**Background**

A maker of deep-ultraviolet LEDs grows nitride layers on 2-inch sapphire wafers by metal-organic vapour deposition. It needs a susceptor: the turning disc that carries the wafers above a fixed heater and hands them its heat. This is a wear part, bought at 300 a year.

**Goals**

- Carry nineteen wafers face up, each 50.8 ± 0.1 mm across, up to 0.43 mm thick and 3.5 g.
- The heater has three ring-shaped zones. Put the wafers on at most three distances from the axis.
- Accept wafers laid 0.5 mm off centre. Never squeeze one, hot or cold. Keep hold of one that a gas surge lifts by 0.8 mm.
- Let operators identify every wafer position.
- Last 100 runs.
- Cost no more than €1,800 each.

**Constraints**

- 20 to 1,200 °C; 100 mbar in work; hydrogen, ammonia and metal-organics, with chlorine or hydrogen chloride in cleaning. No dust or metal may reach the wafers.
- 100 rpm, reached in 10 s.
- At most 1.7 kg without wafers; top at most 17 mm above the support ring's seat.
- Cool liner, 312 mm bore: leave a 3 mm gap all round when hot.
- Support ring, expanding 4.2 × 10⁻⁶/K: flat seat, 264 mm inside diameter, within a collar of 293.8 mm bore and 8 mm height. The heater radiates through the 264 mm opening. Cover the collar joint from above.
- Six drive lugs on the seat, 60° apart: 35 mm wide, 2.3 mm high, running from the seat's inner edge to radius 141 mm, outer corners rounded 4 mm.
- Fixed thermocouple on the axis, 6 mm across, its tip 2 mm above the seat in work. Shield its side; do not touch it.
- With the liner lowered, a fork with 3 mm thick tines lifts the disc from just above the collar. It needs a flat ledge 3 mm wide.

The designer's answer:

**What heat and rotation ask for**

The mechanical loads are small. At 100 rpm, or 10.5 rad/s, a 3.5 g wafer 102 mm from the axis presses outward with 0.0035 × 10.5² × 0.102 = 0.04 N. Spinning stress in the disc is of the order of density × speed²: 1,830 × (10.5 × 0.151)² = 0.005 MPa.

Heat, chemistry and fit decide the design. Sapphire grows more than most high-temperature carriers, the gases attack many materials, and the ring, thermocouple, liner and fork fix much of the outline.

**Graphite under a silicon carbide skin**

The finished shape holds about 781 cm³. In molybdenum that weighs 8 kg, and in solid silicon carbide 2.5 kg. Both break the 1.7 kg limit, and solid carbide must also be ground with diamond, which works against the price. Graphite at 1.83 g/cm³ weighs 1.43 kg, spreads heat well and cuts easily.

Bare graphite is porous, sheds dust and is eaten by hot ammonia. I therefore seal every face with 0.1 mm of silicon carbide, which adds about 50 g. The coat expands 4.3 × 10⁻⁶/K, so I choose a fine-grained isostatic graphite of 4.1 to 4.2 × 10⁻⁶/K, with ash under 5 ppm. A closer match means less stress in the coat at each heat cycle.

**Nineteen wafers on three radii**

A hexagonal array is the obvious packing. At a 53 mm pitch its wafers lie at 0, 53, 91.8 and 106 mm from the axis. That is four radii for three heater zones, and its corner pockets reach radius 131.8 mm, almost to the seat's inner edge at 132 mm.

I use one pocket in the middle, six at 53 mm and twelve at 102.4 mm, with the outer ring turned by 15°. Each outer pocket is then 53 mm from its two outer neighbours and from its nearest inner one. The outer walls end at radius 128.2 mm, so every wafer lies over the heater's opening.

The webs are thin: 53 − 51.6 = 1.4 mm at the walls, and 1.0 mm at the top between the pocket mouths.

**A pocket that never grips its wafer**

From 20 to 1,200 °C, sapphire outgrows the graphite by 50.8 × (8.2 − 4.2) × 10⁻⁶ × 1,180 = 0.24 mm. I allow 0.6 mm of cold play after coating. The pocket is cut at 51.6 mm and coats down to 51.4 mm. A wafer 0.1 mm oversize under a heavy 0.15 mm coat still has 0.16 mm when hot.

The gas surge sets the depth. A 0.8 mm deep pocket would let a wafer lifted 0.8 mm reach the top face and escape. At 1.8 mm deep, the upright wall is 1.45 mm high as cut and about 1.35 mm coated. A 0.43 mm wafer can rise 0.92 mm with its whole edge still behind the wall.

Without a lead-in, a wafer could be laid only 0.3 mm off centre. A chamfer 0.2 mm wide, at 60° to the top, opens the mouth to 52.0 mm and guides the wafer down. It also leaves the rim at 120°, which a coat covers better than a square edge.

The floor is flat and meets the wall in a square corner. A rounded corner would prop up the edge of a wafer lying against the wall. With 50 kW/m² passing through hot hydrogen of about 0.5 W/m K, each 0.01 mm of gap costs roughly 1 K. That is an estimate still to be tested.

Separate retaining rings round each wafer would add nineteen coated pieces, so the pockets are cut straight into the disc.

**Outline set by collar, fork and liner**

The body is 293 mm across, or 293.2 mm coated, which leaves 0.6 mm of play in the collar. Disc and ring expand alike. A 1 mm radius leads the body in.

The fork needs 3 mm above the 8 mm collar. The lip's underside is 12 mm above the seat, so the tines have 1 mm to spare. The lip is 3 mm thick and 302 mm across. It covers the joint and leaves a flat ledge 3.5 mm wide. Lifting the loaded disc puts about 7.6 N on each side. Even if only 20 mm of lip carries that at a 4 mm lever, bending is 7.6 × 4 / (20 × 3² / 6) = 1 MPa, far below the roughly 40 MPa that fine-grained isostatic graphite bears in bending.

A lip overhanging 6 mm instead of 4.5 mm would leave only about 2.3 mm to the liner when hot and off centre. The top edge is rounded 2 mm, so the gas leaves over a smooth rim.

**A hollow underside on a foot ring**

A solid underside would add 0.30 kg and bring the disc to 1.78 kg. I hollow it 3 mm deep inside a 264 mm bore. The foot left outside this bore stands on the seat, and the plate above the heater is an even 12 mm, or 10.2 mm under the wafers. A 14 mm plate would spread heat better but would weigh 1.73 kg and stand 17.2 mm high.

Six recesses, 36 mm wide and reaching radius 142 mm, take the lugs. They open inward because the lugs run to the seat's inner edge, and they stay closed to the outside. Reaching speed in 10 s with the wafers aboard takes ½ × 1.55 × 0.151² × 1.05 = 0.02 N m, about 0.14 N if one lug does all the work. A 0.5 mm chamfer leads the lugs in.

At the centre a raised bead, 16 mm outside and 10 mm inside, surrounds the thermocouple. It is 2.5 mm high, so it stays 0.5 mm above the seat and covers the last 1.5 mm of the tip. The floor inside is level with the rest of the underside, which gives the centre wafer the same plate thickness as the others, except over the bead's own wall.

**One mark to count from**

The pocket pattern repeats every 60°, so it needs a reference. A round mark 6.3 mm across and 0.25 mm deep lies at radius 131 mm, between two outer pockets. Its rounded wall is easy to coat.

**Cutting and coating 300 a year**

No forming tool pays at this volume. The disc starts as a bought slice of purified graphite billet and needs no bought parts.

1. Turn the underside dry, with body and shoulder in one holding, then mill the recesses. Their 3.5 mm corners suit a small end mill.
2. Turn the disc over, then face the top and round the rim.
3. Hold the disc by vacuum on a pad inside the foot ring. Mill all pockets and the mark in one holding, with light cuts at the webs. One flat end mill finishes both floor and wall.
4. Wash, dry and purify in hot halogen gas. No metal touches the disc after this.
5. Coat in two passes, so that the first pass's support spots are covered, then inspect.

**Fitting it to the reactor**

The disc is lowered into the collar, which centres it before the lugs and thermocouple enter. It is turned until the lugs drop in, checked for run-out and baked empty. Then the wafers are loaded.

**Check against the brief**

- Nineteen wafers on three radii: met, at 0, 53 and 102.4 mm.
- Laid 0.5 mm aside: met for a 50.8 mm wafer under a 0.1 mm coat, where the cone catches it up to 0.51 mm; to be tested for a 50.9 mm one or a 0.15 mm coat, where the wafer lands on the rounded edge above the cone.
- Never squeezed: met, 0.16 mm hot for a 50.9 mm wafer under a 0.15 mm coat, less any error in the cut.
- Held when lifted 0.8 mm: met, 0.92 mm, or 0.87 mm under a 0.15 mm coat.
- Positions identifiable: met, by the mark.
- 100 runs: to be tested. Matched expansion and eased outer edges serve it.
- €1,800: not costed, so not shown; billet, machining, purifying and coating must be priced at 300 a year before release. Coated graphite, a single piece and plain flat pockets serve it.
- Temperature, gases, dust and metal: to be tested on the coated disc.
- 100 rpm in 10 s: met, at 0.02 N m.
- Mass: met, 1.48 kg coated. Height: met, 15.2 mm coated.
- Liner gap: met, 3.8 mm hot with the disc fully to one side.
- Collar and seat: met, 0.6 mm play, joint covered.
- Lugs: met, 0.4 mm each side when centred, 0.1 mm with the disc fully to one side, and 0.7 mm above.
- Thermocouple: met, 1.6 mm at the side at worst and 1.0 mm above the tip.
- Fork: met, 4 mm of height and a 3.5 mm ledge.

Four weak spots stay open. A wafer that bows 0.05 to 0.1 mm stands off the flat floor and may vary by 5 to 10 K across its face. The buyer must say what spread the LEDs allow; if it is less, the floor must be shaped to the bow. The deep pocket puts the wafer's face 1.37 mm below the top, so growth near its edge needs testing before release. The 1.0 mm webs can chip in milling or handling, which would shed dust. Trial discs must show that they last; if not, the pitch must grow, for which the outer walls have 3.8 mm left inside the heater's opening. The six recesses are alike, so the disc seats at any of six angles, and the mark gives a wafer's place on the disc but not on the ring. I have to ask the buyer whether that place matters too; if so, the ring needs a mark of its own.

design.py (build123d, millimetres) builds the pieces and their assembly, and ends with product, the parts list, where each made piece names the folder of its shop programs. Its other words: bodies: what moves as one, the first standing still; order: each copy with the way it comes from, and how far; part_of: the larger machine; carries: the load of its use; yearly: how many are made in a year; spec: the ratings, loads, sizes and flows of such a product.

FILE: design.py
"""MOCVD susceptor for nineteen 2-inch wafers: isostatic graphite, sealed with silicon carbide."""

from math import cos, radians, sqrt

from build123d import *


# The graphite's expansion matches the coat's 4.3e-6/K, so that the coat lasts through the heat cycles
GRADE = "isostatic graphite, grain 10 um, expansion 4.1 to 4.2e-6/K, ash under 5 ppm"
COAT = 0.1  # silicon carbide on every face; the sizes below are the bare graphite's

# Disc: a thin rounded lip on a thicker body
LIP_D = 302
LIP_T = 3
LIP_R = 2
BODY_D = 293  # centres the disc in the reactor's support ring
BODY_R = 1  # leads the body into that ring
HEIGHT = 15
EDGE_R = 0.5  # eases the coat round the corners of the underside and the mark

# Pockets: wafer pocket 50.8; a 2-inch sapphire wafer, 0.43 thick, lies flat on the floor
WAFER_D = 50.8
WAFER_PLAY = 0.6  # cold and coated: 0.24 for sapphire's growth at 1200 C, the rest for wafer, cut and coat
POCKET_D = WAFER_D + WAFER_PLAY + 2 * COAT
POCKET_DEPTH = 1.8  # one plain wall down to a square corner, so that a wafer flung against it stays flat
MOUTH_CHAMFER = 0.2  # guides the wafer in, and breaks the edge for the coat
MOUTH_ANGLE = 60  # from the top face
PITCH = 53
INNER_N = 6
OUTER_N = 12
OUTER_START = 180 / OUTER_N
OUTER_R = 2 * PITCH * cos(radians(OUTER_START))  # one pitch from the nearest inner pocket

# Index mark, from which the pockets are counted
MARK_AT = (-131, 0)
MARK_D = 6.3
MARK_DEPTH = 0.25

# Underside
FOOT_BORE = 264  # the foot ring stands on the support ring, outside the wafers
FOOT_H = 3
FOOT_CHAMFER = 0.5  # leads the drive lugs in
BEAD_D = 16  # shields the tip of the reactor's thermocouple
BEAD_BORE = 10
BEAD_H = 2.5
KEY_N = 6  # recesses for the support ring's drive lugs, open toward the axis
KEY_W = 36
KEY_OUT = 142
KEY_R = 3.5
KEY_NOSE_R = 1  # where a flank meets the foot's bore


def plain_disc():
    """The disc with its underside, before the top is cut."""
    shoulder = HEIGHT - LIP_T
    with BuildPart() as disc:
        with BuildSketch(Plane.XZ) as half:
            Polygon(
                (0, 0), (BODY_D / 2, 0), (BODY_D / 2, shoulder), (LIP_D / 2, shoulder), (LIP_D / 2, HEIGHT), (0, HEIGHT),
                align=None,
            )
            for height, radius in ((0, BODY_R), (shoulder, EDGE_R), (HEIGHT, LIP_R)):
                fillet([v for v in half.vertices() if v.X > 0 and v.Y == height], radius)
        revolve(axis=Axis.Z)

        # Hollow inside the foot ring, with the drive recesses
        with BuildSketch() as hollow:
            Circle(FOOT_BORE / 2)
            with PolarLocations(KEY_OUT / 2, KEY_N):
                Rectangle(KEY_OUT, KEY_W)
            corners = hollow.vertices().sort_by_distance((0, 0, 0))[-2 * KEY_N:]
            fillet(corners, KEY_R)
            noses = hollow.vertices().sort_by_distance((0, 0, 0))[:2 * KEY_N]
            fillet(noses, KEY_NOSE_R)
        extrude(amount=FOOT_H, mode=Mode.SUBTRACT)
        foot, ceiling = disc.faces().filter_by(Plane.XY).sort_by(Axis.Z)[:2]
        fillet(ceiling.edges(), EDGE_R)
        chamfer(foot.inner_wires()[0].edges(), FOOT_CHAMFER)

        # Thermocouple bead
        with BuildSketch(Plane.XY.offset(FOOT_H)):
            Circle(BEAD_D / 2)
            Circle(BEAD_BORE / 2, mode=Mode.SUBTRACT)
        extrude(amount=-BEAD_H)
        fillet(disc.edges(Select.LAST).filter_by(GeomType.CIRCLE), EDGE_R)
    return disc.part


def dish_reach(diameter, depth, corner):
    """A shallow dish's floor runs out in part of a corner radius: how far from the middle the whole radius reaches."""
    return diameter / 2 + corner - sqrt(corner**2 - (corner - depth) ** 2)


def dish(diameter, depth, corner):
    """What cuts such a dish into a face at z = 0."""
    with BuildPart() as cutter:
        with BuildSketch(Plane.XY.offset(-depth)):
            Circle(dish_reach(diameter, depth, corner))
        extrude(amount=2 * corner)
        fillet(cutter.edges().group_by(Axis.Z)[0], corner)
    return cutter.part


def pocket_centres():
    """One pocket in the middle, six round it and twelve outside."""
    rings = [*PolarLocations(PITCH, INNER_N), *PolarLocations(OUTER_R, OUTER_N, OUTER_START)]
    return [(0, 0), *((place.position.X, place.position.Y) for place in rings)]


def make_susceptor():
    disc, centres = plain_disc(), pocket_centres()
    mark = dish(MARK_D, MARK_DEPTH, EDGE_R)
    with BuildPart() as susceptor:
        add(disc)

        # Wafer pockets, with their mouths
        with BuildSketch(Plane.XY.offset(HEIGHT)):
            with Locations(centres):
                Circle(POCKET_D / 2)
        extrude(amount=-POCKET_DEPTH, mode=Mode.SUBTRACT)
        top = susceptor.faces().sort_by(Axis.Z)[-1]
        chamfer(top.inner_wires().edges(), MOUTH_CHAMFER, angle=MOUTH_ANGLE, reference=top)

        # Index mark
        with Locations((*MARK_AT, HEIGHT)):
            add(mark, mode=Mode.SUBTRACT)
    return susceptor.part


if __name__ == "__main__":
    susceptor = make_susceptor()
    assembly = Compound(children=[
        Location((0, 0, 0)) * susceptor,  # Susceptor-1
    ])

product = {
    "name": "Graphite susceptor, 19 x 2 inch",
    "yearly": 300,
    "part_of": "MOCVD reactor",
    "pieces": {"Susceptor": {"folder": "susceptor", "material": "graphite", "finish": "#a5bed2 silicon carbide"}},
    "bodies": {"disc": ["Susceptor-1"]},  # no joint of its own: the reactor's support ring turns it whole
    "carries": [{"on": ["Susceptor-1"], "newtons": 0.7}],  # nineteen wafers of 3.5 g
    "order": [{"put": ["Susceptor-1"]}],
    "spec": {
        "size": [LIP_D, LIP_D, HEIGHT],  # as drawn; the coat adds 0.2 to each
        "grams": 1480,  # with 50 of coat
        "mates": [
            # Each wafer lies on its pocket's floor
            *(["Susceptor-1", "wafer pocket 50.8", [x, y, HEIGHT - POCKET_DEPTH], [0, 0, 1]] for x, y in pocket_centres()),
            ["Susceptor-1", "support ring seat", [0, 0, 0], [0, 0, -1]],  # no public standard
        ],
        "wafer": WAFER_D,
        "vacuum": ["Susceptor-1"],  # lies wholly inside the chamber, and bears no pressure difference
        "wetted": ["Susceptor-1"],
        "meets": ["H2", "NH3", "metal-organics", "Cl2", "HCl"],
        "mbar": 100,
        "range_c": [20, 1200],
        "bake_c": 1200,
        "rpm": 100,
    },
}
